A university team wants two robots a season from us for the cube contest. Each is a radio-driven robot on mecanum wheels with a lift, an arm and a suction cup. It fetches foam cubes, 200 mm and 0.7 kg, from stands and sets them into a receiver. It must hold a cube by the middle of its side anywhere from 450 to 650 mm above the floor, 300 mm beyond its own front, and park a spare cube on board. The rules say 35 kg at most and no taller than 600 mm at the start, though it may grow afterwards. Keep the base, arm aside, within 700 x 700 mm for doors and lifts.

They want 3 m/s flat out and lowest to highest cup position in 2 s. The floor is indoor panels with steps up to 10 mm, and robots lean on each other. Rounds last seven minutes with about 40 lifts and nothing topped up in between. If somebody hits the stop, or power or a supply line fails, raised parts must not drop. Students repair it in the pits, so a wheel should change in ten minutes with hand tools. The contest supplies the 22.2 V battery in its rack, the video transmitter with camera, and four hit panels. The panels are 128 x 127 x 16 mm and lean back 15 degrees, one on each side.

Aim for 9,000 euros a robot in parts and outside work, with no money for tooling. We have the usual prototype shop: lathes, mills, saws, a router, welding, a press brake and printers. Nearby suppliers do laser cutting, casting, moulding, powder printing, coating and circuit boards.

---

**What the cube and the rules ask for**

The cube weighs only 7 N, but its middle hangs 100 mm beyond the cup. Height is the harder problem: the robot starts under 600 mm and then holds a cube at 650 mm. I allow 33 kg for the loaded parts, close to the limit. At two robots a year no made piece may need tooling of its own.

**A mast that grows**

A single fixed mast is simplest. But with the carriage at its top, the cup's axis lies 90 mm below the mast's end, and the lift motor adds 47 mm above it. Under 600 mm that leaves 600 - 47 - 90 = 463 mm, far short of 650.

So there are two stages. Two fixed posts of 30 x 30 mm slotted profile carry rails, and a second pair of uprights rises 250 mm on them. The carriage travels another 270 mm on the uprights.

A second motor and screw could raise the first stage, but it needs another controller and brake. Two 20 mm air cylinders stand beside the mast and leave its middle free for the carriage's screw, though they bring a bottle and valves, and need clamps where the motor needs its brake. At 6 bar they push 2 x 314 mm2 x 0.6 N/mm2 = 377 N against a moving weight of about 130 N with a cube. A closed-centre valve and a laser distance sensor let them stop anywhere. The rod ends float 0.75 mm in the top plate, so the rails alone guide the mast.

The carriage needs fine positioning, so it has a 16 x 5 mm ball screw driven directly by a 0.25 N m motor. That gives 2 pi x 0.25 / 0.005 = 314 N before losses, for roughly 70 N of carriage, arm and cube. At 3,000 rpm it moves 250 mm/s. A 0.5 N m spring-applied brake holds about 630 N.

**An arm that does not lift**

An arm with level shoulder and elbow axes would carry its own weight on its motors. The cube at 0.56 m and an estimated 3.5 kg of arm at 0.25 m ask for about 12 N m at the shoulder. I stand both axes upright instead, so the lift carries the weight and the motors only swing it. The shoulder then uses the same 3 N m gearmotor as the wheels, through a 15:30 belt, for about 5.7 N m. Its 17 mm shaft runs in two bearings 45 mm apart, which see 12 / 0.045 = 270 N each from that weight.

Elbow, forearm roll and wrist bend share one 57 mm square joint: a frameless motor, a 10:1 planetary stage and a crossed roller bearing. It is rated 3.8 N m. The bend carries the cube at 231 mm, which is 1.6 N m. The roll can see it at 256 mm, which is 1.8 N m. Over half the rating is left for the hand. The arm's fifth motor, a small gearmotor, turns the cup.

Shoulder to elbow is 231 mm, elbow to bend 94 mm and bend to cup lip 131 mm, together 456 mm. A 72 mm cup at 0.6 bar, sealing on about 60 mm, pulls 170 N. A cube held by its side peels at 0.7 N m, against roughly 5 N m of grip. A second cup on the rear deck, 353 mm from the shoulder, holds the spare.

**Four wheels that stay down**

Mecanum wheels steer properly only when all four press on the floor. On a rigid frame a 10 mm step can unload one. Each 152 mm wheel therefore sits in its own swing frame, pivoted under a main tube, with two shocks above. It can rise 11.6 mm and fall 5 mm. The front springs are stiffer because the mast and arm stand there. At 470 rpm the robot runs at 3.7 m/s, and four wheels at 3 N m push 158 N.

**Pieces made from stock**

- The frame is 6063 box tube, 20 mm high with 1.5 mm walls, sawn, drilled in jigs and riveted to a 2 mm floor. Welding would distort it, and rivets can be drilled out in the pits. Sleeves keep bolts from crushing the tubes.
- Decks, walls and panel brackets are laser-cut 5052 sheet, bent where needed.
- Swing plates, clevises and the carriage plate are laser-cut 6061 with drilled or reamed holes. Housings, shelves and the top plate are milled 6061.
- Hubs, pins and shafts are turned from 7075.
- The wrist's side plates are routed phenolic laminate.
- The pod, hood and camera holders are sintered nylon, because their odd shapes would otherwise need moulds, for which there is no money.

Rails, screw, cylinders, wheels, shocks, valves, motors and bearings are bought.

**What a stop does**

The stop button opens two relays in series and shuts the mast valve. The lift brake closes, and the motor rail is laid on a 0.5 ohm resistor. At full speed the robot holds 0.5 x 33 x 3.7^2 = 226 J, and the resistor takes 2,500 J in a pulse. Pump and cup valves stay live at a stop, so the cube stays held. A throttle screwed into each cylinder port limits the mast to 250 mm/s even with a hose off. For service, a plunger pins the mast right up.

**Leads that move with the mast**

Two power leads climb from the deck to the right post inside the coils of the camera's cable, and vacuum climbs in a coiled hose in front of the mast. The arm's electric loops are clipped or tied at both ends, so no joint's plug is pulled. A pod under the carriage shares out the arm's supply.

**Building and mending it**

The riveted frame comes first, then four complete wheel modules, then towers and the loaded deck. Posts, moving mast, carriage and arm follow, and the bay, guards and leads close it. A wheel module hangs on two M4 screws in its pivot block once its shocks are off. The main controller comes down on a tray under the floor.

**Against the brief**

- Cup height 450 to 650 mm: met, 365 to 737 mm.
- Reach 300 mm beyond the front: met, 456 - 81 = 375 mm straight out.
- Payload 0.7 kg: met on joint torque. Grip on foam, which may leak, is to be tested.
- Spare cube on board: the rear cup has room for it. Its grip on foam is to be tested.
- Start height 600 mm: missed, at about 627 mm. The cylinders stand on the deck and, with pistons home, put the top plate's ears at 613 mm. Getting under 600 mm means sinking them through the deck and shortening the mast's lower end.
- Base within 700 x 700 mm: met, about 572 x 606 mm over guards and panels.
- Contest's parts: met as drawn, with a 128 x 127 x 16 mm panel leaning back 15 degrees on each side, and seats for the battery's rack and the camera.
- Mass 35 kg: the budget is 29 kg, but my estimate is nearer 33 kg, without the mast clamps and wrist brakes. To be weighed with them.
- Speed 3 m/s: met on motor speed, 3.7 m/s at the motors' rated 24 V and about 3.4 m/s at the battery's 22.2 V.
- Full height in 2 s: both stages run together at 250 mm/s, about 1.1 s plus ramps. To be tested.
- Steps of 10 mm: 11.6 mm of wheel rise leaves little to spare. To be tested.
- Robots leaning on it: not shown. The push that tips it with the arm raised, and the load that guards and bumper tubes bear, have to be worked out.
- Forty lifts: met on air. The 0.9 litre bottle at 200 bar holds about 180 litres of free air, and a lift up and down uses about 2.
- Seven minutes on the battery: 100 Wh allows 850 W on average. To be tested.
- Nothing drops: the lift holds, and the mast holds or sinks at no more than 250 mm/s, to be tested. With a hose off it is down in a second, which is a miss: each post's rail needs a spring-closed clamp, opened only while the mast obeys its valve. Against 130 + 2 x 264 x 0.6 = 447 N of weight and rod-side air the pair must hold at least 1.5 x 447 = 671 N, and its room beside the plunger's bracket and the coiled leads is to be checked. Missed at the wrist, whose joints have no brakes and sag at a stop. Roll and bend each need a spring-applied brake of at least 3.8 / 10 = 0.38 N m on the rotor, which costs length and mass, and the longer joints' way past the camera's leads over the rear deck is to be checked. With all power gone the pump stops too. The cup valves must then rest open to the vacuum, which their specification doesn't say yet. Each also needs a check valve between it and the manifold, or an empty cup would let air in to the one that holds a cube. How long a cube stays held is to be tested.
- Wheel change in ten minutes: to be tested.
- Cost: not costed. Parts and outside work have to be priced against the 9,000 euros before release. Stock sections, repeated joints, a shared gearmotor and nylon pieces without moulds serve it.

Two weak spots remain. With a cube held out sideways at full height, I estimate that the robot tips at about 0.3 g. The 2.5 m/s2 that the controller allows is 85% of that. With the arm raised it limits speed to 1.5 m/s, but it must also limit acceleration to 1.4 m/s2, just under half of 0.3 g, and that isn't in the model yet. The resistor's braking at a stop has to be tested against the same 1.4 m/s2. Near the end of its swing over the rear deck, only the controller keeps the arm clear of the camera. The shoulder's stop there has to come in from 232 to 205 degrees, which still lets the arm reach the rear cup at 204.

The model that follows doesn't yet have the mast clamps, the wrist brakes, the cups' check valves, the lower start height, the gentler ramp or the nearer shoulder stop, and we can't release it for building without them.

design.py (build123d, millimetres) builds the pieces and their assembly, and ends with product, the parts list, where each made piece names the folder of its shop programs. Its other words: bodies: what moves as one, the first standing still; joins: how the copies of a body hold; joints: a tree, each at 0 in the pose drawn; stops: copies that meet at the end of a range; loops: pins that close a linkage; couples: gears, screws, belts and cables; rolls: how it runs on the floor; springs: their two ends; cables: drawn only; order: each copy with the way it comes from, and how far; show: about six seconds of the product at work; along: threaded on before the wire is fixed; carries: the load of its use; yearly: how many are made in a year; spec: the ratings, loads, sizes and flows of such a product; drives: what moves each axis; tools: tool points with their payload. Part 1 of 7:

FILE: design.py
"""A contest robot: four sprung mecanum wheels, a telescoping mast and a five-joint arm with a suction cup."""

import math

from build123d import *


# ---------------------------------------------------------------- Standards
PITCH = {2: 0.4, 2.5: 0.45, 3: 0.5, 4: 0.7, 5: 0.8, 6: 1, 8: 1.25}  # ISO metric coarse
CLEAR = {2: 2.4, 2.5: 2.9, 3: 3.4, 4: 4.5, 5: 5.5, 6: 6.6, 8: 9}  # ISO 273 medium
G18, G18_PITCH = 9.73, 0.907  # ISO 228 G1/8
G14, G14_PITCH = 13.16, 1.337  # ISO 228 G1/4
RIVET_HOLE = 4.1  # for ISO 15977 blind rivets, 4 mm
CLINCH = {3: (4.2, 6.3, 1.5), 4: (5.4, 7.9, 2)}  # self-clinching nuts: hole, body, height
CLINCH_HOLE, SMALL_CLINCH_HOLE = CLINCH[4][0], CLINCH[3][0]
TAPPING_PILOT = 2.3  # for 2.9 mm tapping screws in nylon
BEARINGS = {"688": (8, 16, 5), "6802": (15, 24, 5), "6803": (17, 26, 5), "6900": (10, 22, 6), "6903": (17, 30, 7), "6001": (12, 28, 8)}
SEATS = {size: outside - 0.01 for size, (_, outside, _) in BEARINGS.items()}  # N7
JOURNALS = {size: bore + 0.005 for size, (bore, _, _) in BEARINGS.items()}  # k5
LEAD_IN, GLUE_PLAY = 0.4, 0.02
SHEET, BEND_R = 2, 2

# ---------------------------------------------------------------- Frame
HALF_X, HALF_Y = 280, 298  # over the bumper tubes
FRAME_Z = 80  # underside of the tubes
TUBE, TUBE_WALL = 20, 1.5
FRAME_TOP = FRAME_Z + TUBE
SLEEVE_D, SLEEVE_WALL = 8, 1.5  # keeps a bolt from crushing a tube
MAIN_W, MAIN_X = 30, 86  # the two tubes that run from end to end
MAIN_OUT = MAIN_X + MAIN_W / 2
SIDE_X, END_Y = HALF_X - TUBE / 2, HALF_Y - TUBE / 2
CROSS_Y = 97
TONGUE_Y, FLOOR_TAB_Y, FLOOR_NOTCH = 196, 152, (256, 70)
FLOOR_WINDOWS = [((0, -76), (124, 88)), ((0, 45), (124, 34)), ((0, 172), (124, 28)), ((-34, -158), (56, 52)), ((48, -158), (28, 52))]  # middle and size
MAIN_RIVETS = (-40, 40, 150)  # y
CROSS_RIVETS = (125, 240)  # x
SIDE_RIVETS = (120, 142)  # y
STRAP_MAIN, STRAP_END, STRAP_SIDE = (80, 92), (130, 235), (258, 284)  # rivets of the corner straps
GUSSET_MAIN, GUSSET_END = (270, END_Y), (115, 130, 145)  # rivets of the bumper gussets, y and x
TRAY_X, TRAY_SIZE, TRAY_WAY, TRAY_SCREWS = -152, (110, 134), (98, 106), [(x, y) for x in (-40, 40) for y in (-60, 60)]
DECK_Z = 195  # underside
DECK_TOP = DECK_Z + SHEET
DECK_X, DECK_FRONT, DECK_REAR = 228, -125, 166
DECK_CORNER = ((192, DECK_FRONT), (DECK_X, -78))
DECK_POST_Y, DECK_POST_X, POST_D = 112, 170, 10
TRUNK_WAY, AIR_WAY, VACUUM_WAY, PUMP_WAY, FRONT_WAY, REAR_WAY = (112, -12), (196, 80), (68, 60), (6, 73.5), (-105, -94), (-62, 60)
GROMMET_HOLE, DECK_WAYS = 25, [TRUNK_WAY, AIR_WAY, VACUUM_WAY, PUMP_WAY, FRONT_WAY, REAR_WAY]
SKIRT_LOW, SKIRT_X, SKIRT_FLANGE = 112, 104, 18
SKIRT_STRAP_Z, SKIRT_STRAP_OUT = (128, 150, 172), 10  # rivets on each side of the skirts' corner
TOWER_Z, TOWER_T, TOWER_X, TOWER_Y = 208, 3, 94, (173, 273)
TOWER_POST_Y = 183

# ---------------------------------------------------------------- Hit panels and guards
PANEL_W, PANEL_H, PANEL_T, PANEL_LEAN = 128, 127, 16, 15
PANEL_HOLES = [(x, h) for x in (-45, 45) for h in (22, 112)]  # across, up the face
END_PANEL, SIDE_PANEL = (303, 73), (279, 77)  # lower front edge: distance from the middle, height
BRACKET_W, BRACKET_BOLT_X = 112, 35
END_BRACKET_IN, END_BRACKET_BOLT = 214, 232
SIDE_BRACKET_IN, SIDE_BRACKET_BOLT, SIDE_BRACKET_RIVET = 202, 214, 240
GUARD_T, GUARD_TOP, GUARD_STEP, GUARD_X, GUARD_Y = 3, 187, 104, 125, 143
GUARD_HOLE, GUARD_SMALL, GUARD_PITCH, GUARD_MID = 9, 5, (20, 15), 146
STRIP_X, STRIP_LOW = (82, 160), 70
STRIP_RIVETS, GUARD_RIVETS = (115, 145), (160, 215, 270)
CLEAT, CLEAT_FRONT, CLEAT_SIDE = 10, (114, 172), (122, 180)  # heights of its screws

# ---------------------------------------------------------------- Rear bay
BAY_TOP = 383  # underside of the top deck
WALL_W, WALL_ROW, WALL_COLUMN = 130, (-38, 0, 38), (130, 235, 340)
WALL_Y, WALL_X = HALF_Y - WALL_W / 2, HALF_X - WALL_W / 2  # middles of the side and rear walls
WALL_HOLE, WALL_PITCH = 8, (26, 16)
GUSSET_APEX = (203, 180)
BAY_POST_X, BAY_BEAM_X, BAY_STRAP = 261, 132, (14, 25)
TOP_RIVETS_SIDE, TOP_RIVETS_REAR, TOP_RIVETS_BEAM = (182, 208, 284), [side * x for side in (1, -1) for x in (44, 63, 167, 186, 219, 238)], (140, 238)
DECK_CUP, DECK_CUP_H = (188, 123), 17  # 353 from the shoulder's axis, where the arm reaches 376 with its cup down
BULKHEAD_Y, BULKHEAD_X, BULKHEAD_TOP, BULKHEAD_FOOT = 150, (-84, 228), 358, 22
BULKHEAD_RIVETS = (-70, -20, 70, 130, 200)
BULKHEAD_TABS, TAB_W, TAB_RIVETS = (-67, 129), 34, (-9, 9)  # x of the two tabs that tie it to the top deck
STATUS_LIGHT_Z = (146, 236)
STOP_AT, STOP_HOLE = (-232, 235), 22.3  # on the top deck, behind the mast and out of the arm's reach
HAND_VALVE_AT, MAST_VALVE_AT, CUP_VALVES_AT = (-10, 255), (194, 254), ((72.5, 252), (19.5, 322))  # x, z on the bulkhead
VALVE_T, VALVE_H, VALVE_HOLES = 18, 27, ((-8, -9), (8, -9))
REGULATOR_AT, REGULATOR_STAND = (140, 288), 40
BLEED_Z, BLEED_X, BLEED_BAR, BLEED_SCREWS = 344.5, (-28, 19), (25, 20), (-6, 6)  # the bleed block, above the mast valve
GAUGE_WAY, GAUGE_DROP = 238, -9
MANIFOLD_AT, MANIFOLD_W, MANIFOLD_H = (46, 100), 25, 84
BOTTLE_D, BOTTLE_X, BOTTLE_Y, BOTTLE_Z, COLLAR_X, COLLAR_SCREWS = 80, (-160, 90), 200, 322, (-62, 52), (-18, 18)
BATTERY_AT, BATTERY_HOLES, BATTERY_WINDOW = (-156, 92), [(x, y) for x in (-38, 38) for y in (-46, 46)], (104, 56)
PUMP_AT, PUMP_HOLES = (-4, 109.5), [(x, y) for x in (-22, 22) for y in (-35, 35)]
CONTROLLER_AT, CONTROLLER_HOLES, CONTROLLER_H, CONTROLLER_SINK = (-165, 0), [(-18, -26), (18, 26)], 17.5, 2
ESC, ESC_HOLES, ESC_AT = (46, 26, 11.5), ((-15, 0), (15, 0)), (150, 71)
CLIP_X, CLIP_H, LEAD_D = 222, 6.5, 6.5  # the wheel motors' leads and their clips
RESISTOR_AT, RESISTOR_HOLES = (150, 0), ((-17.5, -18.5), (17.5, 18.5))
POWER_AT, POWER_SIZE, POWER_HOLES, BOARD_T, BOARD_LIFT = (-135, -16), (136, 104), [(x, y) for x in (-63, -13, 63) for y in (-47, 47)], 1.6, 8
BUS_PLUGS = {"front left": (0, -43), "rear left": (16, -43), "front right": (32, -43), "rear right": (48, -43), "mast": (-29, -2)}
POWER_PLUGS = {**BUS_PLUGS, "battery": (2, 43), "arm": (-31, 17), "arm bus": (-44, 17), "resistor": (14, -7), "controller": (-18, -19),
               "stop": (-50, 47), "light": (-37, 47), "pump": (-26, 47), "deck cup valve": (-62, 38), "arm cup valve": (-51, 38), "sensor": (-61, 29.5), "mast valve": (-48.5, 29.5)}
SOCKET_PEG, ARM_FUSE_AT = (5.3, -4.8), (-12, 18)  # peg of a Mega-Fit socket, from its middle, and that of the arm's fuse holder
MATED = {"Mega-Fit": 24, "XT90": 36, "XT60": 28, "XT30": 20, "JST": 10}  # an upright socket with its plug in, above the board
HOOD_WALL, HOOD_PLAY, HOOD_TOP, HOOD_LOW, HOOD_EAVE = 1.6, 1, 271, 213, 245  # over the power board: its roof, its low corner and its front edge
HOOD_NOSE, HOOD_SLANT, HOOD_REAR = (-120, -90, -105), (2, -76), 50.5  # x, x and y of its nose; y where its left and right walls turn in
HOOD_DOOR, HOOD_LUGS, HOOD_LUG_T = (-88, 26, 254), [(-211, 0), (-170, -76), (-71, -92)], 3  # x, y and top of the leads' way out at its rear corner

# ---------------------------------------------------------------- Wheels and suspension
WHEEL_R, WHEEL_X, WHEEL_Y = 76, 182, 241
ROLLERS, ROLLER_CIRCLE, ROLLER_L, ROLLER_PIN = 16, 67, 50, 3
WHEEL_BORE, WHEEL_PCD, WHEEL_WEB = 17, 32, 4  # the bore passes the hub's bearing
SWING_T, SWING_GAP = 5, 62  # plates, and the room between them
SWING_RANGE = (-3, 7)  # the wheel rises with the angle
PIVOT_Z, PIVOT_D, BUSH_D, BUSH_FLANGE = 60, 8, 10, 0.8
PIVOT_W, PIVOT_H, PIVOT_BOLTS = 20, 25, (-10, 10)
PIVOT_PLAY, PIVOT_SHOULDER = 0.4, 8  # the bushes' flanges alone set the end play; the screws' heads stand clear of the plates
SWING_X, SWING_TOP, BRIDGE_T, BRIDGE_SCREWS = (143, 198), 200, 8, (153, 188)
SHOCK_TOP, SHOCK_LOW, SHOCK_PIN, EYE_W = (74, 199), (149, 156), 6, 10
SHOCK_L = math.dist(SHOCK_TOP, SHOCK_LOW)
SHOCK_Y = SWING_GAP / 2 - EYE_W / 2 - 0.2  # each side of the wheel's middle
SPRING_OD, SPRING_FROM, SPRING_L, SPRING_COILS = 18, 24, 46, 7
SHOCK_SPRINGS = {"Shock spring": (1.8, 58), "Rear shock spring": (1.6, 57)}  # wire and free length: 37 and 21 N as fitted, for 100 N on a front wheel and 62 on a rear one
ANCHOR_W, ANCHOR_H, ANCHOR_SCREWS = 14, 16, (-3.5, 3.5)
SHOCK_THREAD, SHOCK_NECK = 9.5, 2.4  # ISO 7379 shoulder screw 6 x 10, M5
GEARMOTOR_D, GEARMOTOR_L, GEARMOTOR_PCD, GEARMOTOR_PILOT, GEARMOTOR_SHAFT = 42, 73, 35, 20, (10, 24)
HUB_SET_Z = 8

# ---------------------------------------------------------------- Mast
PROFILE, SLOT, SLOT_LIP, SLOT_DEEP, PROFILE_CORE, CHANNEL_AT, CHANNEL_D = 30, 6.2, 3, 9.2, 6.8, 11.6, 4  # 30 x 30 profile, slot 6
RAIL_L, RAIL_W, RAIL_PITCH, RAIL_HOLES, RAIL_SINK = 410, 15, 60, 7, 5.3  # profile rail, size 15
BLOCK_H, BLOCK_W, BLOCK_L, BLOCK_HOLES = 28, 34, 61.4, [(a, b) for a in (-13, 13) for b in (-13, 13)]
RAIL_SCREWS = [(k - RAIL_HOLES // 2) * RAIL_PITCH for k in range(RAIL_HOLES)]
STRIP_L, STRIP_W, STRIP_T = 400, 10, 5  # nut strip
POST_X, POST_Y, POST_TOP, POST_RAIL_Z = 38, -1, 546, 330
SILL, SILL_BOLTS = (190, 40, 12), (-14, 14)  # flat bar from main tube to main tube, under the posts
BRACE_TOP, BRACE_SCREWS, BRACE_FOOT, CROSS_BARS, CROSS_BAR = 522, (210, 270, 390, 510), 24, (255, 470), (20, 30)
SADDLE_Z, SADDLE_H, SADDLE_T, CHEEK_T, CHEEK_SCREWS = 398, 60, 10, 3, (-6.5, 6.5)
CHEEK_PINS, CHEEK_PIN = (-23, 23), (6, 16)  # spring pins, which take the mast's nodding moment
CHEEK_Y, CHEEK_L, CHEEK_WINDOW, CHEEK_GRID = -90, 98, 12, (26, 24)
SADDLE_Y = POST_Y - PROFILE / 2 - BLOCK_H  # its rear face
UPRIGHT_X, UPRIGHT_Y, UPRIGHT_LOW, UPRIGHT_TOP = 42, -127, 330, 807
MAST_X, MAST_FRONT, MAST_REAR = UPRIGHT_X + PROFILE / 2, UPRIGHT_Y - PROFILE / 2, UPRIGHT_Y + PROFILE / 2
MAST_RANGE = (-230, 20)
PARK_AT = (CHEEK_Y + CHEEK_GRID[0] / 2, SADDLE_Z - CHEEK_GRID[1] / 2 + MAST_RANGE[1])  # y and z of the pin that enters the left cheek with the mast right up
PARK_GAP, PARK_T, PARK_PAD, PARK_SCREWS = 1, 7, 18, (-16, 16)  # its bracket, on the left post
PLUNGER_D, PLUNGER_PITCH, PLUNGER_THREAD, PLUNGER_PIN, PLUNGER_TRAVEL = 16, 1.5, 26, 8, 8  # index plunger M16 x 1.5
PLUNGER_AF, PLUNGER_HEX, PLUNGER_KNOB, PLUNGER_KNOBH, PLUNGER_NUT = 19, 8, 31, 29, (24, 8)
CYLINDER_X, CYLINDER_Y, CYLINDER_Z = 74, -144, 240  # the pin through its rear eye
CYLINDER_XC, CYLINDER_WF, CYLINDER_BF, CYLINDER_AM, CYLINDER_EW, CYLINDER_CD = 95 + 250, 24, 20, 20, 16, 8  # ISO 6432, 20 x 250
CYLINDER_BODY = (11, CYLINDER_XC - CYLINDER_WF)  # its two shoulders, from the pin
CYLINDER_PORTS = (CYLINDER_BODY[0] + 8, CYLINDER_BODY[1] - 8)
BARREL_D, HOSE_D, HOSE_WAY, HOSE_TIES = 22, 6, 65, (320, 430)  # the rod side's hose lies on the barrel, in front of the outrigger's path
FOOT, FOOT_FLOOR, FOOT_GAP, STRUT_T = (22, 30, CYLINDER_Z + 9 - DECK_TOP), 10, CYLINDER_EW + 1, 10
ROD_END_D, ROD_END_L, ROD_SPIGOT, ROD_FLOAT, ROD_STUD, EAR_T = 16, 14, 10, 0.75, 12, 6
ROD_END_FLATS, ROD_END_WAY, ROD_END_SEAT = (14, 9), ROD_SPIGOT + 2 * ROD_FLOAT, ROD_END_D + 4 * ROD_FLOAT
RANGER_AT, RANGER, RANGER_HOLES = (14, -146), (20, 40, 11.5), ((0, -14), (0, 14))  # measures up to the lift brake
SCREW_Y, SCREW_D, SCREW_LEAD, NUT_D, NUT_PCD = -146, 16, 5, 28, 38  # ball screw 16 x 5
SCREW_FOOT_Z, WING_T, WING_X, WING_ROOT, SCREW_FOOT_H, SCREW_FOOT = 387, 10, 54, 3.5, 38, 46
CAP_T, CAP_SCREWS, BRAKE_PCD = 3, [(x, y) for x in (-17, 17) for y in (-17, 17)], 40
TOP_T, TOP_Y, EAR_X, EAR_H = 12, (-172, -116), (32, 48, 83), 36
LIFT_MOTOR_PCD, SENSOR_AT, SENSOR_D, HEAD_SEAT_D = 35, (19, -125), 12, 15
FLAG_X, FLAG_W, FLAG_SCREWS, SENSOR_GAP = (-21, 24.5), 18, (-16, -4), 2  # steel target of the home sensor, and its gap on the buffers
BUFFER_H, BUFFER_Y = 4, -163.5
OUTRIGGER_Z, OUTRIGGER_X, OUTRIGGER_T, OUTRIGGER_SCREWS = 497, -184, 6, (-9, 9)
OUTRIGGER_TIP, OUTRIGGER_LOW = 7, 4  # a screw under its tip
LIFT_ESC_Z, ESC_PLATE_T = 766, 5
TIE_AT, TIE_LIP, MAST_LEAD_D, ARM_FEED_D, SPLICE_D = (64, -42, 532), 18, 5.5, 7.5, (7, 10, 13)  # the trunk is tied to a lip in front of the right post

# ---------------------------------------------------------------- Carriage and shoulder
CARRIAGE_Y = MAST_FRONT - BLOCK_H  # rear face of its plate
CARRIAGE_Z, CARRIAGE_T, CARRIAGE_W, CARRIAGE_H, CARRIAGE_BLOCKS = 620, 6, 122, 124, (585, 655)
LIFT_RANGE = (SCREW_FOOT_Z + WING_T + BUFFER_H - CARRIAGE_BLOCKS[0] + BLOCK_L / 2, UPRIGHT_TOP - BUFFER_H - CARRIAGE_BLOCKS[1] - BLOCK_L / 2)
HOUSING_Z, HOUSING_H, HOUSING_W, HOUSING_SCREWS = 600, 52, 48, [(x, z) for x in (-18.5, 18.5) for z in (624, 645)]
SHELF_T, SHELF_Z, SHELF_SCREWS = 8, (608, 654), (-40, 5, 48)
SHOULDER_X, SHOULDER_Y, SHAFT_D, SHAFT_BORE, SHAFT_PCD = 114, -222, 17, 10, 27
BELT_PITCH, BELT_TEETH, BELT_W, MOTOR_TEETH, SHOULDER_TEETH, BELT_CENTRES = 5, 73, 15, 15, 30, 125.68  # HTD 5M-365
MOTOR_X = SHOULDER_X - BELT_CENTRES
PULLEY_Z, PULLEY_FACE, PULLEY_FLANGE, PULLEY_HUB, SPACER_H = 622, 17, 1.5, 8, 4
READER_WAY, READER_HOLES = 150, ((27, -7), (27, 7))
STUB_SCREWS, STUB_IN, BELT_TAKE_UP = ((-10, -10), (10, 10)), 15, 2.5  # the motor pulley's outboard bearing
SHOULDER_RANGE, STOP_BUSH_R, STOP_BUSH_D = (-3, 232), (50, 40), 12  # a rubber stop at each end, and where along the lower clevis it meets it
SHOULDER_ESC_AT, HOSE_AT, WIRE_WAY_AT, WIRE_WAY_D, BUSH_BORE = (62, -195), (29, -191), (-25, -192), 16, 13  # the bushes pass an XT30 plug, 10.2 x 5.2, beside the encoder's lead
POD_D, POD_LOW, POD_WALL, POD_SCREWS, LID_PCD = 82, 558, 2.5, ((-18, 18), (18, 18), (18, -12)), 68
HUB_SIZE, HUB_HOLES = (47, 56), [(x, y) for x in (-19.5, 19.5) for y in (-24, 24)]
HUB_PLUGS = {"feed": (0, -25.75), "feed bus": (18, -15.5), "arm": (17.5, -1.5), "arm bus": (11, 3), "shoulder": (-17.5, -1.5), "shoulder bus": (-17.5, 9), "encoder": (-7, 24), "brake": (-19, -15.5)}
FEED_PLUG, FEED_PITCH, FEED_END = (15.5, 8.2), 7.2, 52  # the XT60 lies flat, and is plugged in through the pod's wall; its end, from the pod's axis
COIL_AT, COIL_R, COIL_TUBE, COIL_BORE = (62, -210), 30, 10, 7
COIL_TURNS = (231, 250, 269, 290, 318, 348, 377, 411, 449, 486, 531)  # height of each turn
UNION_THREAD, UNION_HEX, UNION_L, UNION_GRIP = 20, 22, 25, 16  # bulkhead union M20 x 1 for 10 mm tube
CARRIAGE_DROP, BUFFER_POST_D, POST_BUFFER = 235, 16, (20, 15)  # mast and lift together, before the lower shelf lands on the post inside the coil

# ---------------------------------------------------------------- Arm: r runs from the shoulder along the arm
ARM_WAY, BEND_POSE = 218, 52
UPPER_ARM, FOREARM = 231, 94
CLEVIS_T, CLEVIS_Z, CLEVIS_R = 6, (599, 665), 22
ROOT_R, ROOT_W, SPIGOT_L = (72, 102), 40, 30
ROOT_SCREWS, ROOT_CHEEK_SCREWS = [(r, y) for r in (79, 95) for y in (-13, 13)], [(r, z) for r in (78, 96) for z in (-9, 9)]
ARM_TUBE, ARM_Z, ARM_TUBE_END, ROOT_BOLTS, ELBOW_BOLTS = 35, 635, 200, (111, 124), (165, 187)
ELBOW_BLOCK_R, ELBOW_BLOCK_W, ELBOW_FLANGE, ELBOW_Z, ELBOW_BLOCK_TOP, ELBOW_RIVETS = 152, 41, 6, 599, 653, (165, 177)
HOLDER_R, HOLDER_H, HOLDER_W, HOLDER_SCREWS = (56, 96), 30, 16, (48, 87)
ARM_TIE_R = 130
HOSE_CLIPS = {"upper arm": (118, ARM_Z), "forearm": (253, 682), "wrist": (325, 712)}  # r and z of the clips on the arm's far side
P_CLIP_D, P_CLIP_W, P_CLIP_T, P_CLIP_REACH, CORE_D = 6.4, 10, 1.2, 11, 2.3  # screwed clips at the ends of the arm's loops, and the cores from there to the plugs
ROLL_R, ROLL_Z, BEND_TOP = 209, 711, 725  # rear faces of the roll and bend joints
LINK_T, SIDE_T, TIE_D = 7, 3, 8
ROLL_BASE_R, ROLL_BASE_SCREWS, ROLL_TIES = (206, 262), (220, 252), ((201.5, 734), (201.5, 690))
BEND_BASE_Z, BEND_BASE_SCREWS = (664, 735), (677, 700, 722)
HAND_TUBE, HAND_WALL, HAND_W, HAND_PLATE_T, HAND_PLATE_END = (50, 35), 3, 48, 3, 86
HAND_SCREWS, HEAD_SCREWS = [(u, y) for u in (-17, 3) for y in (-19.5, 19.5)], [(u, y) for u in (47, 68) for y in (-17, 17)]
HEAD_U, HEAD_L, HEAD_W, HEAD_H = 17, 58, 46, 50
HEAD_MOTOR_SCREWS = [(a, b) for a in (-18.5, 18.5) for b in (-20.5, 20.5)]
HEAD_PORT, HEAD_SEAT, HEAD_SET, NOSE_END, HEAD_CLIP = 34, 19, 7, 76, (12, 18)
HEAD_BORES, HEAD_STEP, HEAD_SEALS = (16, 17), 27, (23.5, 43)  # stepped, so that the rear seal passes the port freely
SEAL_LEAD_IN, SEAL_CONE = 1, 30  # depth and half angle of the cones that the seals pass
CUP_D, CUP_L, CUP_DEEP = 72, 38, 12  # the vacuum draws the work in no further than the cup is deep

# ---------------------------------------------------------------- Joint module: z runs from its rear cover to its output
JOINT, JOINT_L, JOINT_OUT, JOINT_CORNER = 57, 56, 62, 3
COVER_T, CAP_Z, WEB_Z = 2.5, 46, (34.5, 37.5)
STATOR_D, STACK_Z, ROTOR_BORE, WINDING_R = 50, (16, 30), 26, 23.7  # frameless motor 50 x 14
BOSS_Z, BOSS_R, LIP = 24, 10.5, 1  # carries the rotor's bearings
REDUCER_D, REDUCER_TOP, JOINT_RATIO, CARRIER_PCD = 46, 47, 10, 13
ROLLER_BEARING = (20, 36, 8)  # crossed rollers
OUTPUT_D, OUTPUT_PCD, OUTPUT_PILOT, OUTPUT_RECESS = 44, 34, 24, 59.5
JOINT_SCREWS = [(x, y) for x in (-19, 19) for y in (-24, 24)]
JOINT_SIDE, PLUG_FACE_Z, PLAIN_FACE_Z = 24, (16, 28), (8, 36)  # tapped holes in its four sides
CLIP_HOLE, FACE_HOLES = (-14, 40), [(y, z) for y in (-4, 4) for z in (18, 29)]  # y and z, on the two faces with plugs: a clip's thread, and four small holes
COVER_DOME, COVER_HOLLOW = (30, 6), (26, 7)
DRIVER_Z, DRIVER_PCD, PLUG_W, PLUG_Z = 4, 38, 16, 8.3
FINGER_W, FINGER_R, STOP_PIN_R, STOP_PIN = 4, 27, 25.5, (3, 12)  # a finger on the output flange meets dowels in the cap
STOP_PIN_SEAT = STOP_PIN[0] - 0.02  # reamed undersize, for a press fit
STOP_PIN_WAYS = {"elbow": (-145, 145), "forearm roll": (180,), "bend": (-100, 100)}  # every cap has all five holes
SCALE_RING, READER_R, READER, READER_LEAD, READER_LEAD_D, READER_SLOT = (40, 1.5), 22.5, (6, 12, 3), (24.5, 13.5), 4, 6  # absolute encoder on the output

# ---------------------------------------------------------------- Camera
PAN_AT, PAN_POSE, CAMERA_SEAT, CAMERA_SCREWS = (117, -98), 303, 720, (694, 712)
LEAD_EYE = (15, 703)  # holds the lift's lead: behind the upright, and height
SERVO_HOLES, HORN_Z, HORN_PCD = [(x - 10.1, y) for x in (-24.75, 24.75) for y in (-5, 5)], 17, 14  # standard servo, 40 x 20
YOKE_T, YOKE_IN, YOKE_W, TILT_Z = 2, 28, 22, 55
YOKE_BLOCK, YOKE_BASE_SCREWS, YOKE_SIDE_SCREWS = 8, (-3, 3), (-7.5, 7.5)
CAMERA_LEAD_D, TIE_POST, TIE_POST_T = 5, (26, 20), 3  # the camera's two leads are tied to a post on the bracket's rear corner
TILT_EARS, TILT_HOLES, TILT_HORN = 13.5, (-19.2, 8.6), (-6, 6)  # micro servo, 23 x 12
CRADLE_DEEP, CRADLE_Z, CAMERA_HOLES = (-24, 17), (-21, 13), ((-12, -16), (8, -16))


# ================================================================ Features
X, Y, Z = Vector(1, 0, 0), Vector(0, 1, 0), Vector(0, 0, 1)
SIDES = (1, -1)
ON_BASE = (Align.CENTER, Align.CENTER, Align.MIN)
CUT = Mode.SUBTRACT


def polar(r, angle):
    return r * math.cos(math.radians(angle)), r * math.sin(math.radians(angle))


def circle_of(pcd, count, start=0):
    return [polar(pcd / 2, start + 360 * k / count) for k in range(count)]


def level(points, z):
    return [(x, y, z) for x, y in points]


def outline(corners, mode=Mode.ADD):
    """A closed outline in the open sketch; a corner's third number is its radius."""
    face = Face(Wire.make_polygon([corner[:2] for corner in corners]))
    for x, y, *radius in corners:
        if radius:
            face = face.fillet_2d(radius[0], [face.vertices().sort_by_distance((x, y, 0))[0]])
    add(face, mode=mode)


def both_sides(corners):
    """The right half of an outline, completed by its mirror image."""
    return [*corners, *[(-x, *rest) for x, *rest in reversed(corners)]]


def circles(d, points, mode=CUT):
    with Locations(*points):
        Circle(d / 2, mode=mode)


def block(x0, x1, y0, y1, z0, z1, mode=Mode.ADD):
    with Locations((x0, y0, z0)):
        Box(x1 - x0, y1 - y0, z1 - z0, align=Align.MIN, mode=mode)


def bosses(d, points, way, length, mode=Mode.ADD):
    with Locations(*[Plane(point, z_dir=way) for point in points]):
        Cylinder(d / 2, length, align=ON_BASE, mode=mode)


def holes(d, points, way, depth):
    bosses(d, points, way, depth, CUT)


def turned(profile, mode=Mode.ADD, points=((0, 0, 0),), way=Z):
    """Revolves (radius, height) corners about the way."""
    with BuildSketch(Plane.XZ) as section:
        outline(profile)
    body = Solid.revolve(section.sketch.face(), 360, Axis.Z)
    with Locations(*[Plane(point, z_dir=way) for point in points]):
        add(body, mode=mode)


def tapped(d, points, way, depth, pitch=None):
    """Blind threads, with the tap drill's run-out and point."""
    pitch = pitch or PITCH[d]
    core, end = round((d - pitch) * 20) / 40, depth + 2 * pitch
    turned([(0, 0), (d / 2, 0), (d / 2, depth), (core, depth), (core, end), (0, end + 0.6 * core)], CUT, points, way)


def seat(d, point, way, depth):
    """A bore with a lead-in."""
    turned([(0, 0), (d / 2 + LEAD_IN, 0), (d / 2, LEAD_IN), (d / 2, depth), (0, depth)], CUT, [point], way)


def folded(path, thickness=SHEET, radius=BEND_R):
    """The section of a bent sheet: path is its outer face, and the metal lies to the left."""
    points = [Vector(*point) for point in path]
    normals = [Z.cross(b - a).normalized() for a, b in zip(points, points[1:])]
    shifts = [normals[0], *[(m + n) / (1 + m.dot(n)) for m, n in zip(normals, normals[1:])], normals[-1]]
    outer = [path[0], *[(*point, radius + thickness) for point in path[1:-1]], path[-1]]
    inner = [tuple(point + shift * thickness)[:2] for point, shift in zip(points, shifts)]
    outline([*outer, inner[-1], *[(*point, radius) for point in inner[-2:0:-1]], inner[0]])


# ================================================================ Frame
def box_tube(length, width=TUBE, under=(), over=(), across=(), upright=(), bolts=()):
    """A length of box tube along x, standing on z = 0, with rivet holes in its walls and bolt holes right through."""
    with BuildPart() as tube:
        with BuildSketch(Plane.YZ), Locations((0, TUBE / 2)):
            Rectangle(width, TUBE)
            Rectangle(width - 2 * TUBE_WALL, TUBE - 2 * TUBE_WALL, mode=CUT)
        extrude(amount=length)
        for d, points, way, depth in (
            (RIVET_HOLE, level(under, 0), Z, TUBE_WALL),
            (RIVET_HOLE, level(over, TUBE), -Z, TUBE_WALL),
            (RIVET_HOLE, [(s, -width / 2, TUBE / 2) for s in across], Y, width),
            (RIVET_HOLE, level(upright, 0), Z, TUBE),
            (CLEAR[4], [(s, 0, TUBE) for s in bolts], -Z, TUBE_WALL),
            (SLEEVE_D + 0.1, [(s, 0, 0) for s in bolts], Z, TUBE_WALL),
        ):
            if points:
                holes(d, points, way, depth)
    return tube.part


def along(places, start):
    return [(place - start, 0) for place in places]


def crush_sleeve(tube):
    with BuildPart() as sleeve:
        with BuildSketch():
            Circle(SLEEVE_D / 2)
            Circle(SLEEVE_D / 2 - SLEEVE_WALL, mode=CUT)
        extrude(amount=tube - TUBE_WALL)
    return sleeve.part


def make_frame_sleeve():
    return crush_sleeve(TUBE)


MAIN_BOLTS = [HALF_Y + side * y for side in SIDES for y in (DECK_POST_Y, TOWER_POST_Y, *[WHEEL_Y + b for b in PIVOT_BOLTS])] + [HALF_Y + CYLINDER_Y] + [HALF_Y + POST_Y + b for b in SILL_BOLTS]
CROSS_BOLTS = [DECK_POST_X - MAIN_OUT]


def make_main_tube():
    straps = [(HALF_Y + side * END_Y, x - MAIN_X) for side in SIDES for x in STRAP_MAIN]
    gussets = [(HALF_Y + side * y, x - MAIN_X) for side in SIDES for x in STRAP_MAIN for y in GUSSET_MAIN]
    return box_tube(2 * HALF_Y, MAIN_W, under=along(MAIN_RIVETS, -HALF_Y) + straps, over=gussets, bolts=MAIN_BOLTS)


def make_front_cross_tube():
    return box_tube(HALF_X - TUBE - MAIN_OUT, under=along(CROSS_RIVETS, MAIN_OUT), bolts=CROSS_BOLTS)


def make_rear_cross_tube():
    straps = [BAY_POST_X + side * BAY_STRAP[0] / 2 - MAIN_OUT for side in SIDES]
    return box_tube(HALF_X - MAIN_OUT, under=along(CROSS_RIVETS, MAIN_OUT), across=straps, bolts=CROSS_BOLTS)


def end_tube(rivets):
    return box_tube(HALF_X - TUBE - MAIN_OUT, under=along(STRAP_END, MAIN_OUT), over=along(GUSSET_END, MAIN_OUT), across=[x - MAIN_OUT for x in rivets])


def make_bumper_tube():
    return end_tube(STRIP_RIVETS)


def make_end_tube():
    return end_tube([STRIP_RIVETS[1], *[WALL_X + x for x in WALL_ROW]])


def side_tube(start, rivets):
    return box_tube(HALF_Y - start, under=along(SIDE_RIVETS + STRAP_SIDE, start), across=[y - start for y in rivets])


def make_front_side_tube():
    return side_tube(CROSS_Y - TUBE / 2, GUARD_RIVETS)


def make_rear_side_tube():
    return side_tube(CROSS_Y + TUBE / 2, [WALL_Y + y for y in WALL_ROW])


def quarters(points):
    return [(sx * x, sy * y) for x, y in points for sx in SIDES for sy in SIDES]


def about(centre, points):
    return [(centre[0] + x, centre[1] + y) for x, y in points]


FLOOR_RIVETS = [(side * MAIN_X, y) for side in SIDES for y in MAIN_RIVETS] + quarters([(x, CROSS_Y) for x in CROSS_RIVETS] + [(SIDE_X, y) for y in SIDE_RIVETS])
FLOOR_BRACKET_RIVETS = quarters([(SIDE_BRACKET_RIVET, BRACKET_BOLT_X)])
DECK_POSTS = quarters([(MAIN_X, DECK_POST_Y), (DECK_POST_X, CROSS_Y)])
TOWER_POSTS = quarters([(MAIN_X, TOWER_POST_Y)])
STRUT_FEET = [(side * MAIN_X, CYLINDER_Y) for side in SIDES]
POST_FEET = [(side * POST_X, POST_Y) for side in SIDES]
POST_PINS = [pin for foot in POST_FEET for pin in about(foot, [(side * CHANNEL_AT, side * CHANNEL_AT) for side in SIDES])]
SILL_HOLES = about((0, POST_Y), [(side * MAIN_X, y) for side in SIDES for y in SILL_BOLTS])
WHEEL_ESCS = quarters([ESC_AT])
STRAP_RIVETS = [(x, END_Y) for x in STRAP_MAIN + STRAP_END] + [(SIDE_X, y) for y in STRAP_SIDE]
BUMPER_RIVETS = [(x, y) for x in STRAP_MAIN for y in GUSSET_MAIN] + [(x, END_Y) for x in GUSSET_END]
TRAY_NUTS = about((TRAY_X, 0), TRAY_SCREWS)
FLOOR_NUTS = [hole for esc in WHEEL_ESCS for hole in about(esc, ESC_HOLES)] + about(RANGER_AT, RANGER_HOLES) + about(RESISTOR_AT, RESISTOR_HOLES)


def make_floor():
    edge = CROSS_Y + TUBE / 2
    half = [(MAIN_OUT, TONGUE_Y, 4), (MAIN_OUT, edge, 3), (HALF_X - TUBE, edge, 3), (HALF_X - TUBE, FLOOR_TAB_Y, 3), (HALF_X, FLOOR_TAB_Y, 3), (HALF_X, FLOOR_NOTCH[1], 3), (*FLOOR_NOTCH, 3)]
    with BuildPart() as floor:
        with BuildSketch():
            outline(both_sides(half + [(x, -y, r) for x, y, r in reversed(half)]))
            circles(RIVET_HOLE, FLOOR_RIVETS + FLOOR_BRACKET_RIVETS)
            circles(CLEAR[4], DECK_POSTS + TOWER_POSTS + STRUT_FEET + SILL_HOLES + POST_PINS + about(PUMP_AT, PUMP_HOLES))
            circles(CLEAR[8], POST_FEET)
            circles(SMALL_CLINCH_HOLE, FLOOR_NUTS)
            circles(CLINCH_HOLE, TRAY_NUTS)
            with Locations((TRAY_X, 0)):
                RectangleRounded(*TRAY_WAY, 1.5, mode=CUT)
            for middle, size in FLOOR_WINDOWS:
                with Locations(middle):
                    RectangleRounded(*size, 10, mode=CUT)
        extrude(amount=SHEET)
    return floor.part


def make_controller_tray():
    """Closes a hatch in the floor, and comes down with the controller."""
    with BuildPart() as plate:
        with BuildSketch():
            RectangleRounded(*TRAY_SIZE, 6)
            circles(CLEAR[4], TRAY_SCREWS)
            circles(SMALL_CLINCH_HOLE, about((CONTROLLER_AT[0] - TRAY_X, CONTROLLER_AT[1]), CONTROLLER_HOLES))
        extrude(amount=-SHEET)
    return plate.part


def make_corner_strap():
    x0, y0 = MAIN_X - MAIN_W / 2 - HALF_X, STRAP_SIDE[0] - 10 - HALF_Y
    with BuildPart() as strap:
        with BuildSketch():
            outline([(0, 0, 2), (x0, 0, 2), (x0, -TUBE, 2), (-TUBE, -TUBE, 3), (-TUBE, y0, 2), (0, y0, 2)])
            circles(RIVET_HOLE, about((-HALF_X, -HALF_Y), STRAP_RIVETS))
        extrude(amount=SHEET / 2, both=True)
    return strap.part


def make_bumper_gusset():
    """With the corner strap below, it boxes the joint of an end tube and a main tube."""
    x0, x1, y0 = MAIN_X - MAIN_W / 2, GUSSET_END[-1] + 10, GUSSET_MAIN[0] - 8
    with BuildPart() as gusset:
        with BuildSketch():
            outline([(x0, HALF_Y, 2), (x0, y0, 2), (MAIN_OUT, y0, 2), (MAIN_OUT, HALF_Y - TUBE, 3), (x1, HALF_Y - TUBE, 2), (x1, HALF_Y, 2)])
            circles(RIVET_HOLE, BUMPER_RIVETS)
        extrude(amount=SHEET / 2, both=True)
    return gusset.part


def spacer_post(length, d=POST_D, thread=4, depth=12):
    r = d / 2
    with BuildPart() as post:
        turned([(0, 0), (r - LEAD_IN, 0), (r, LEAD_IN), (r, length - LEAD_IN), (r - LEAD_IN, length), (0, length)])
        tapped(thread, [(0, 0, 0)], Z, depth)
        tapped(thread, [(0, 0, length)], -Z, depth)
    return post.part


def make_deck_post():
    return spacer_post(DECK_Z - FRAME_TOP)


def make_tower_post():
    return spacer_post(TOWER_Z - FRAME_TOP)


BUFFER_POST_L = SHELF_Z[0] - CARRIAGE_DROP - POST_BUFFER[1] - TOWER_Z - TOWER_T


def make_buffer_post():
    """Catches the carriage when the air is lost with the lift low, 50 mm before the coiled hose closes and 110 before the pod lands."""
    return spacer_post(BUFFER_POST_L, BUFFER_POST_D, 6, 20)


SKIRT_RUNS = [((SKIRT_X, DECK_FRONT), DECK_CORNER[0]), DECK_CORNER]  # on the right; the left is its mirror image
BRACE_Y = POST_Y + PROFILE / 2
BRACE_RIVETS = [(x, BRACE_Y + BRACE_FOOT - 9) for x in (-POST_X, 0, POST_X)]
BULKHEAD_FEET = [(x, BULKHEAD_Y - BULKHEAD_FOOT + 10) for x in BULKHEAD_RIVETS]
BULKHEAD_HEADS = [(tab + x, BULKHEAD_FEET[0][1]) for tab in BULKHEAD_TABS for x in TAB_RIVETS]


def skirt_holes(run):
    return [(side * (math.dist(*run) / 2 - 18), SKIRT_FLANGE - 7) for side in SIDES]


def skirt_place(run, side):
    a, b = [Vector(side * x, y, DECK_Z) for x, y in run][::side]
    return Plane((a + b) / 2, x_dir=b - a, z_dir=Z).location


def skirt(run):
    half = math.dist(*run) / 2 - 1
    with BuildPart() as wall:
        with BuildSketch(Plane.YZ):
            folded([(SKIRT_FLANGE, 0), (0, 0), (0, SKIRT_LOW - DECK_Z)])
        extrude(amount=half, both=True)
        for x in (-half, half - 10):
            block(x, x + 10, 0, SKIRT_FLANGE, -SHEET - BEND_R - 2, 0, CUT)
        holes(RIVET_HOLE, level(skirt_holes(run), 0), -Z, SHEET)
        holes(RIVET_HOLE, [(side * (half + 1 - SKIRT_STRAP_OUT), 0, z - DECK_Z) for side in SIDES for z in SKIRT_STRAP_Z], Y, SHEET)
    return wall.part


def make_front_skirt():
    return skirt(SKIRT_RUNS[0])


def make_corner_skirt():
    return skirt(SKIRT_RUNS[1])


SKIRT_TURN = math.degrees(math.atan2(DECK_CORNER[1][1] - DECK_FRONT, DECK_X - DECK_CORNER[0][0]))
STRAP_LEGS = [Vector(0, *polar(1, 90 + side * (90 - SKIRT_TURN / 2))) for side in SIDES]
STRAP_HOLES = [(leg * SKIRT_STRAP_OUT + X * (z - SKIRT_STRAP_Z[1]), -side * X.cross(leg)) for side, leg in zip(SIDES, STRAP_LEGS) for z in SKIRT_STRAP_Z]


def make_skirt_strap():
    """Lies inside the corner where two skirts' outer faces meet, which is the x axis."""
    inside = SHEET / math.cos(math.radians(SKIRT_TURN / 2))
    ends = [leg * (SKIRT_STRAP_OUT + 7) + Z * inside for leg in STRAP_LEGS]
    with BuildPart() as strap:
        with BuildSketch(Plane.YZ):
            folded([(ends[0].Y, ends[0].Z), (0, inside), (ends[1].Y, ends[1].Z)])
        extrude(amount=SKIRT_STRAP_Z[2] - SKIRT_STRAP_Z[1] + 8, both=True)
        for point, way in STRAP_HOLES:
            holes(RIVET_HOLE, [point], way, 2 * SHEET)
    return strap.part


SKIRT_RIVETS = [tuple((skirt_place(run, side) * Pos(*hole)).position)[:2] for run in SKIRT_RUNS for side in SIDES for hole in skirt_holes(run)]
DECK_BOLTS = quarters([(SIDE_BRACKET_BOLT, BRACKET_BOLT_X)])


def make_deck():
    tongue, mast, posts = CYLINDER_Y - FOOT[1] / 2 - 4, CYLINDER_X - FOOT[0] / 2, POST_X + BLOCK_W / 2 + 2
    hoses = CYLINDER_X + FOOT[0] / 2 + 3  # the cylinders' hoses come up outside this edge
    with BuildPart() as deck:
        with BuildSketch():
            outline(both_sides([(DECK_X, DECK_REAR, 6), DECK_CORNER[1], DECK_CORNER[0], (hoses, DECK_FRONT, 4), (hoses, tongue, 4), (mast, tongue, 4), (mast, SADDLE_Y + 6, 3), (posts, SADDLE_Y + 14), (posts, BRACE_Y + 1, 2)]))
            circles(RIVET_HOLE, SKIRT_RIVETS + BRACE_RIVETS + BULKHEAD_FEET)
            circles(CLEAR[4], DECK_POSTS + DECK_BOLTS)
            circles(CLINCH_HOLE, about(BATTERY_AT, BATTERY_HOLES))
            circles(SMALL_CLINCH_HOLE, about(POWER_AT, POWER_HOLES) + HOOD_LUGS)
            circles(CLEAR[6], [MANIFOLD_AT])
            circles(CLEAR[5], [(side * CYLINDER_X, CYLINDER_Y) for side in SIDES])
            circles(GROMMET_HOLE, DECK_WAYS)
            with Locations(BATTERY_AT):
                RectangleRounded(*BATTERY_WINDOW, 10, mode=CUT)
        extrude(amount=SHEET)
    return deck.part


def hood_body(inset):
    """The hood's outside, or with an inset its hollow."""
    margin = HOOD_PLAY + HOOD_WALL
    left, right = [POWER_AT[0] + side * (POWER_SIZE[0] / 2 + margin) for side in (-1, 1)]
    front, (x0, x1, nose) = POWER_AT[1] - POWER_SIZE[1] / 2 - margin, HOOD_NOSE
    eave, slope = HOOD_EAVE - inset * math.sqrt(2), HOOD_TOP - HOOD_EAVE
    with BuildPart() as body:
        for corners, top in (([(right, HOOD_REAR), (left, HOOD_REAR), (left, HOOD_SLANT[0]), (x0, nose), (x1, nose), (right, HOOD_SLANT[1])], HOOD_TOP),
                             ([(right, HOOD_REAR), (left, HOOD_REAR), (left, front), (right, front)], HOOD_LOW)):
            with BuildSketch(Plane.XY.offset(DECK_TOP)):
                outline(corners)
                if inset:
                    offset(amount=-inset, kind=Kind.INTERSECTION)
            extrude(amount=top - inset - DECK_TOP)
        with BuildSketch(Plane.YZ.offset(left)):  # the outrigger comes down in front of this slope
            outline([(nose, eave), (nose + 2 * slope, eave + 2 * slope), (nose, eave + 2 * slope)])
        extrude(amount=right - left, mode=CUT)
    return body.part


def make_power_hood():
    """Covers the board, its plugs and its fuses, and lifts off over the leads after three screws. Drawn where it stands."""
    (door_x, door_y, door_top), rear = HOOD_DOOR, HOOD_REAR
    with BuildPart() as hood:
        add(hood_body(0))
        for lug in HOOD_LUGS:
            with BuildSketch(Plane.XY.offset(DECK_TOP)):
                SlotCenterPoint(Vector(lug) + (Vector(POWER_AT) - lug).normalized() * 6, lug, 10)
            extrude(amount=HOOD_LUG_T)
        add(hood_body(HOOD_WALL), mode=CUT)
        block(door_x, 0, rear - HOOD_WALL, rear, DECK_TOP, HOOD_TOP - HOOD_WALL, CUT)
        block(door_x, 0, door_y, rear, DECK_TOP, door_top, CUT)
        holes(GROMMET_HOLE + 8, [(*FRONT_WAY, DECK_TOP)], Z, 2.5)
        holes(20, level(about(BATTERY_AT, BATTERY_HOLES), DECK_TOP), Z, 8)  # the feet of the battery's rack
        holes(CLEAR[3], level(HOOD_LUGS, DECK_TOP), Z, HOOD_LUG_T)
        for side, y, z, count in ((1, -22, 246, 10), (-1, 26, 226, 5)):  # vents, too narrow for a screw
            with BuildSketch(Plane.YZ.offset(POWER_AT[0] + side * POWER_SIZE[0] / 2)), Locations((y, z)), GridLocations(8, 1, count, 1):
                SlotOverall(28, 2.5, rotation=90)
            extrude(amount=side * (HOOD_PLAY + HOOD_WALL), mode=CUT)
    return hood.part

def make_tower_plate():
    with BuildPart() as plate:
        with BuildSketch():
            outline(both_sides([(TOWER_X, -TOWER_Y[0], 5), (TOWER_X, -TOWER_Y[1], 5), (PANEL_W / 2 + 1, -TOWER_Y[1], 2), (PANEL_W / 2 - 8, 8 - TOWER_Y[1], 4)]))
            circles(CLEAR[4], [(side * x, -y) for side in SIDES for x, y in ((MAIN_X, TOWER_POST_Y), (BRACKET_BOLT_X, END_BRACKET_BOLT))])
            circles(CLEAR[3], [(side * SHOCK_TOP[0], y - WHEEL_Y) for side in SIDES for y in ANCHOR_SCREWS])
            circles(UNION_THREAD + 0.2, [HOSE_AT])
            circles(CLEAR[6], [COIL_AT])
        extrude(amount=TOWER_T)
    return plate.part


# ================================================================ Hit panels and guards
def panel_place(panel):
    """A hit panel that faces -y: x across, y up its face, z out of it."""
    return Pos(0, -panel[0], panel[1]) * Rot(90 - PANEL_LEAN, 0, 0)


def panel_bracket(panel, low, high, inner):
    """A C of sheet behind a hit panel that faces -y; drawn where it stands."""
    rear = (panel_place(panel) * Pos(0, 0, -PANEL_T)).position
    web = [(rear.Y + (z - rear.Z) * math.tan(math.radians(PANEL_LEAN)), z) for z in (high, low)]
    with BuildPart() as bracket:
        with BuildSketch(Plane.YZ):
            folded([(-inner, high), *web, (-inner, low)])
        extrude(amount=BRACKET_W / 2, both=True)
        with BuildSketch(Plane(panel_place(panel)).offset(-PANEL_T)):
            circles(CLINCH_HOLE, PANEL_HOLES, Mode.ADD)
            with Locations((0, PANEL_H / 2 + 4)):
                RectangleRounded(64, 64, 10)
        extrude(amount=-SHEET, mode=CUT)
    return bracket.part


def make_end_bracket():
    low = FRAME_Z - SHEET
    with BuildPart() as bracket:
        add(panel_bracket(END_PANEL, low, TOWER_Z, END_BRACKET_IN))
        block(-MAIN_OUT, MAIN_OUT, END_BRACKET_IN - 2 * WHEEL_Y, -END_BRACKET_IN, low, FRAME_Z)
        holes(CLEAR[4], [(side * MAIN_X, y - WHEEL_Y, low) for side in SIDES for y in PIVOT_BOLTS], Z, SHEET)
        holes(CLINCH_HOLE, [(side * BRACKET_BOLT_X, -END_BRACKET_BOLT, TOWER_Z) for side in SIDES], -Z, SHEET)
    return bracket.part


def make_side_bracket():
    with BuildPart() as bracket:
        add(panel_bracket(SIDE_PANEL, FRAME_Z, DECK_Z, SIDE_BRACKET_IN))
        holes(RIVET_HOLE, [(side * BRACKET_BOLT_X, -SIDE_BRACKET_RIVET, FRAME_Z) for side in SIDES], Z, SHEET)
        holes(CLINCH_HOLE, [(side * BRACKET_BOLT_X, -SIDE_BRACKET_BOLT, DECK_Z) for side in SIDES], -Z, SHEET)
        holes(CLINCH[3][1] + 2, [(0, HOOD_LUGS[0][0], DECK_Z)], -Z, SHEET)  # clears a nut of the hood
    return bracket.part


def lattice(middle, columns, rows):
    """Large holes in rows, and small ones between them."""
    with Locations((middle, GUARD_MID)):
        with GridLocations(*GUARD_PITCH, columns, rows):
            Circle(GUARD_HOLE / 2, mode=CUT)
        with GridLocations(*GUARD_PITCH, columns - 1, rows + 1):
            Circle(GUARD_SMALL / 2, mode=CUT)
    with Locations((middle, GUARD_TOP - 5), (middle, GUARD_STEP + 1)), GridLocations(*GUARD_PITCH, columns, 1):  # rows along the top edge and above the tube
        Circle(CLEAR[3] / 2, mode=CUT)


GUARD_FRONT_RIVETS = [STRIP_RIVETS[1], WALL_X, WALL_X + WALL_ROW[2]]


def make_front_guard():
    low, end = FRAME_Z - SHEET, PANEL_W / 2 + 5
    with BuildPart() as guard:
        with BuildSketch():
            outline([(-HALF_X, low, 2), (-GUARD_X - 20, low), (-GUARD_X, STRIP_LOW, 6), (-end, STRIP_LOW, 2), (-end, FRAME_Z + 2, 2), (-GUARD_X, FRAME_Z + 2, 3),
                     (-GUARD_X, GUARD_TOP, 2), (-HALF_X - 6, GUARD_TOP, 2), (-HALF_X - 6, GUARD_STEP, 2), (-HALF_X, GUARD_STEP, 2)])
            lattice(-202, 7, 4)
            circles(RIVET_HOLE, [(-x, FRAME_Z + TUBE / 2) for x in GUARD_FRONT_RIVETS])
            circles(CLEAR[3], [(CLEAT / 2 - HALF_X, z) for z in CLEAT_FRONT])
        extrude(amount=GUARD_T)
    return guard.part


def make_side_guard():
    with BuildPart() as guard:
        with BuildSketch():
            outline([(-HALF_Y, FRAME_Z, 2), (-GUARD_Y, FRAME_Z, 2), (-GUARD_Y, GUARD_TOP, 2), (-HALF_Y, GUARD_TOP, 2)])
            lattice(-218, 7, 4)
            circles(RIVET_HOLE, [(-y, FRAME_Z + TUBE / 2) for y in GUARD_RIVETS])
            circles(CLEAR[3], [(CLEAT / 2 - HALF_Y, z) for z in CLEAT_SIDE])
        extrude(amount=GUARD_T)
    return guard.part


def make_guard_cleat():
    with BuildPart() as cleat:
        Box(CLEAT, CLEAT, GUARD_TOP - GUARD_STEP, align=ON_BASE)
        holes(3, [(0, -CLEAT / 2, z - GUARD_STEP) for z in CLEAT_FRONT], Y, CLEAT)
        holes(3, [(-CLEAT / 2, 0, z - GUARD_STEP) for z in CLEAT_SIDE], X, CLEAT)
    return cleat.part


def make_front_strip():
    with BuildPart() as strip:
        with BuildSketch():
            outline([(STRIP_X[0], STRIP_LOW, 2), (STRIP_X[1] - 30, STRIP_LOW, 10), (STRIP_X[1], FRAME_Z - SHEET, 2), (STRIP_X[1], FRAME_TOP, 2), (STRIP_X[0], FRAME_TOP, 2)])
            circles(RIVET_HOLE, [(x, FRAME_Z + TUBE / 2) for x in STRIP_RIVETS])
        extrude(amount=SHEET)
    return strip.part


# ================================================================ Rear bay
BAY_RAIL_Z = BAY_TOP - TUBE / 2
WALL_POST = (WALL_W - TUBE) / 2
WALL_RIVETS = [(u, z) for u in WALL_ROW for z in (FRAME_Z + TUBE / 2, BAY_RAIL_Z)] + [(side * WALL_POST, z) for side in SIDES for z in WALL_COLUMN]
GUSSET_RIVETS = [(u, FRAME_Z + TUBE / 2) for u in WALL_ROW[:2]]
GUSSET_TIP = (GUSSET_APEX[0] - WALL_Y, GUSSET_APEX[1])
TOP_RIVETS = [(side * SIDE_X, y) for side in SIDES for y in TOP_RIVETS_SIDE] + [(x, END_Y) for x in TOP_RIVETS_REAR] + [(x, CROSS_Y) for x in TOP_RIVETS_BEAM]
STRAP_REACH = BAY_STRAP[1] - TUBE / 2  # from a post's end to its strap's rivets


def make_bay_post():
    rivets = [z - FRAME_TOP for z in WALL_COLUMN]
    return box_tube(BAY_TOP - TUBE - FRAME_TOP, across=rivets, upright=along(rivets, 0))


def make_front_post():
    length = BAY_TOP - TUBE - FRAME_TOP
    return box_tube(length, MAIN_W, under=[(s, side * BAY_STRAP[0] / 2) for s in (STRAP_REACH, length - STRAP_REACH) for side in SIDES])


def make_bay_side_rail():
    return box_tube(WALL_W, over=along(TOP_RIVETS_SIDE, HALF_Y - WALL_W), across=[WALL_W / 2 + u for u in WALL_ROW])


def make_bay_rear_rail():
    half = HALF_X - TUBE
    return box_tube(2 * half, over=along(TOP_RIVETS_REAR, -half), across=[half + side * (WALL_X + u) for side in SIDES for u in WALL_ROW[:2]])


def make_bay_beam():
    return box_tube(BAY_POST_X + MAIN_W / 2 - BAY_BEAM_X, over=along(TOP_RIVETS_BEAM, BAY_BEAM_X), across=[BAY_POST_X + side * BAY_STRAP[0] / 2 - BAY_BEAM_X for side in SIDES])


def make_post_strap():
    with BuildPart() as strap:
        with BuildSketch():
            RectangleRounded(MAIN_W, BAY_STRAP[1] + 16, 3)
            with GridLocations(*BAY_STRAP, 2, 2):
                Circle(RIVET_HOLE / 2, mode=CUT)
        extrude(amount=SHEET)
    return strap.part


def make_bay_wall():
    with BuildPart() as wall:
        with BuildSketch():
            outline(both_sides([(WALL_W / 2, FRAME_Z, 2), (WALL_W / 2, BAY_TOP + SHEET, 2)]))
            with Locations((12, 244)):
                with GridLocations(*WALL_PITCH, 3, 14):
                    Circle(WALL_HOLE / 2, mode=CUT)
                with GridLocations(*WALL_PITCH, 2, 15):
                    Circle(WALL_HOLE / 2, mode=CUT)
            circles(RIVET_HOLE, WALL_RIVETS + [GUSSET_TIP])
        extrude(amount=SHEET / 2, both=True)
    return wall.part


def make_wall_gusset():
    u, z = GUSSET_TIP
    with BuildPart() as gusset:
        with BuildSketch():
            outline([(-WALL_W / 2 + 4, FRAME_Z, 2), (26, FRAME_Z, 2), (u + 20, z + 11, 5), (u - 8, z + 11, 5)])
            outline([(u - 6, 110, 3), (u + 28, 110, 3), (u + 7, 168, 3)], CUT)
            circles(RIVET_HOLE, GUSSET_RIVETS + [GUSSET_TIP])
        extrude(amount=SHEET)
    return gusset.part


def make_top_deck():
    front = CROSS_Y - TUBE / 2
    with BuildPart() as deck:
        with BuildSketch():
            outline([(HALF_X, front, 4), (HALF_X, HALF_Y, 2), (-HALF_X, HALF_Y, 2), (-HALF_X, HALF_Y - WALL_W, 4), (-60, front, 20)])
            with Locations((-44, 226)), GridLocations(26, 24, 12, 4):
                RectangleRounded(20, 18, 3, mode=CUT)
            with Locations((34, 142)), GridLocations(26, 24, 6, 3):
                RectangleRounded(20, 18, 3, mode=CUT)
            with Locations((228, 194)), GridLocations(1, 54, 1, 3):
                RectangleRounded(44, 42, 6, mode=CUT)
            circles(RIVET_HOLE, TOP_RIVETS + BULKHEAD_HEADS)
            circles(13.5, [DECK_CUP])  # G1/4 stud of the cup
            circles(STOP_HOLE, [STOP_AT])
        extrude(amount=SHEET)
    return deck.part


VALVE_SCREWS = [hole for valve in (MAST_VALVE_AT, *CUP_VALVES_AT) for hole in about(valve, VALVE_HOLES)]
REGULATOR_SCREWS = about(REGULATOR_AT, [(-12, 0), (12, 0)])
COLLAR_HOLES = [(x, BOTTLE_Z + z) for x in COLLAR_X for z in COLLAR_SCREWS]
BULKHEAD_WAY, HAND_VALVE_NECK = (-44, 232), 16
MAST_VALVE_L, MAST_VALVE_OUTLETS, CUP_VALVE_L = 60, (-9.5, 9.5), 40
BLEED_AT = (MAST_VALVE_AT[0], BLEED_Z)
BLEED_HOLES = [(MAST_VALVE_OUTLETS[0], z) for z in BLEED_SCREWS]
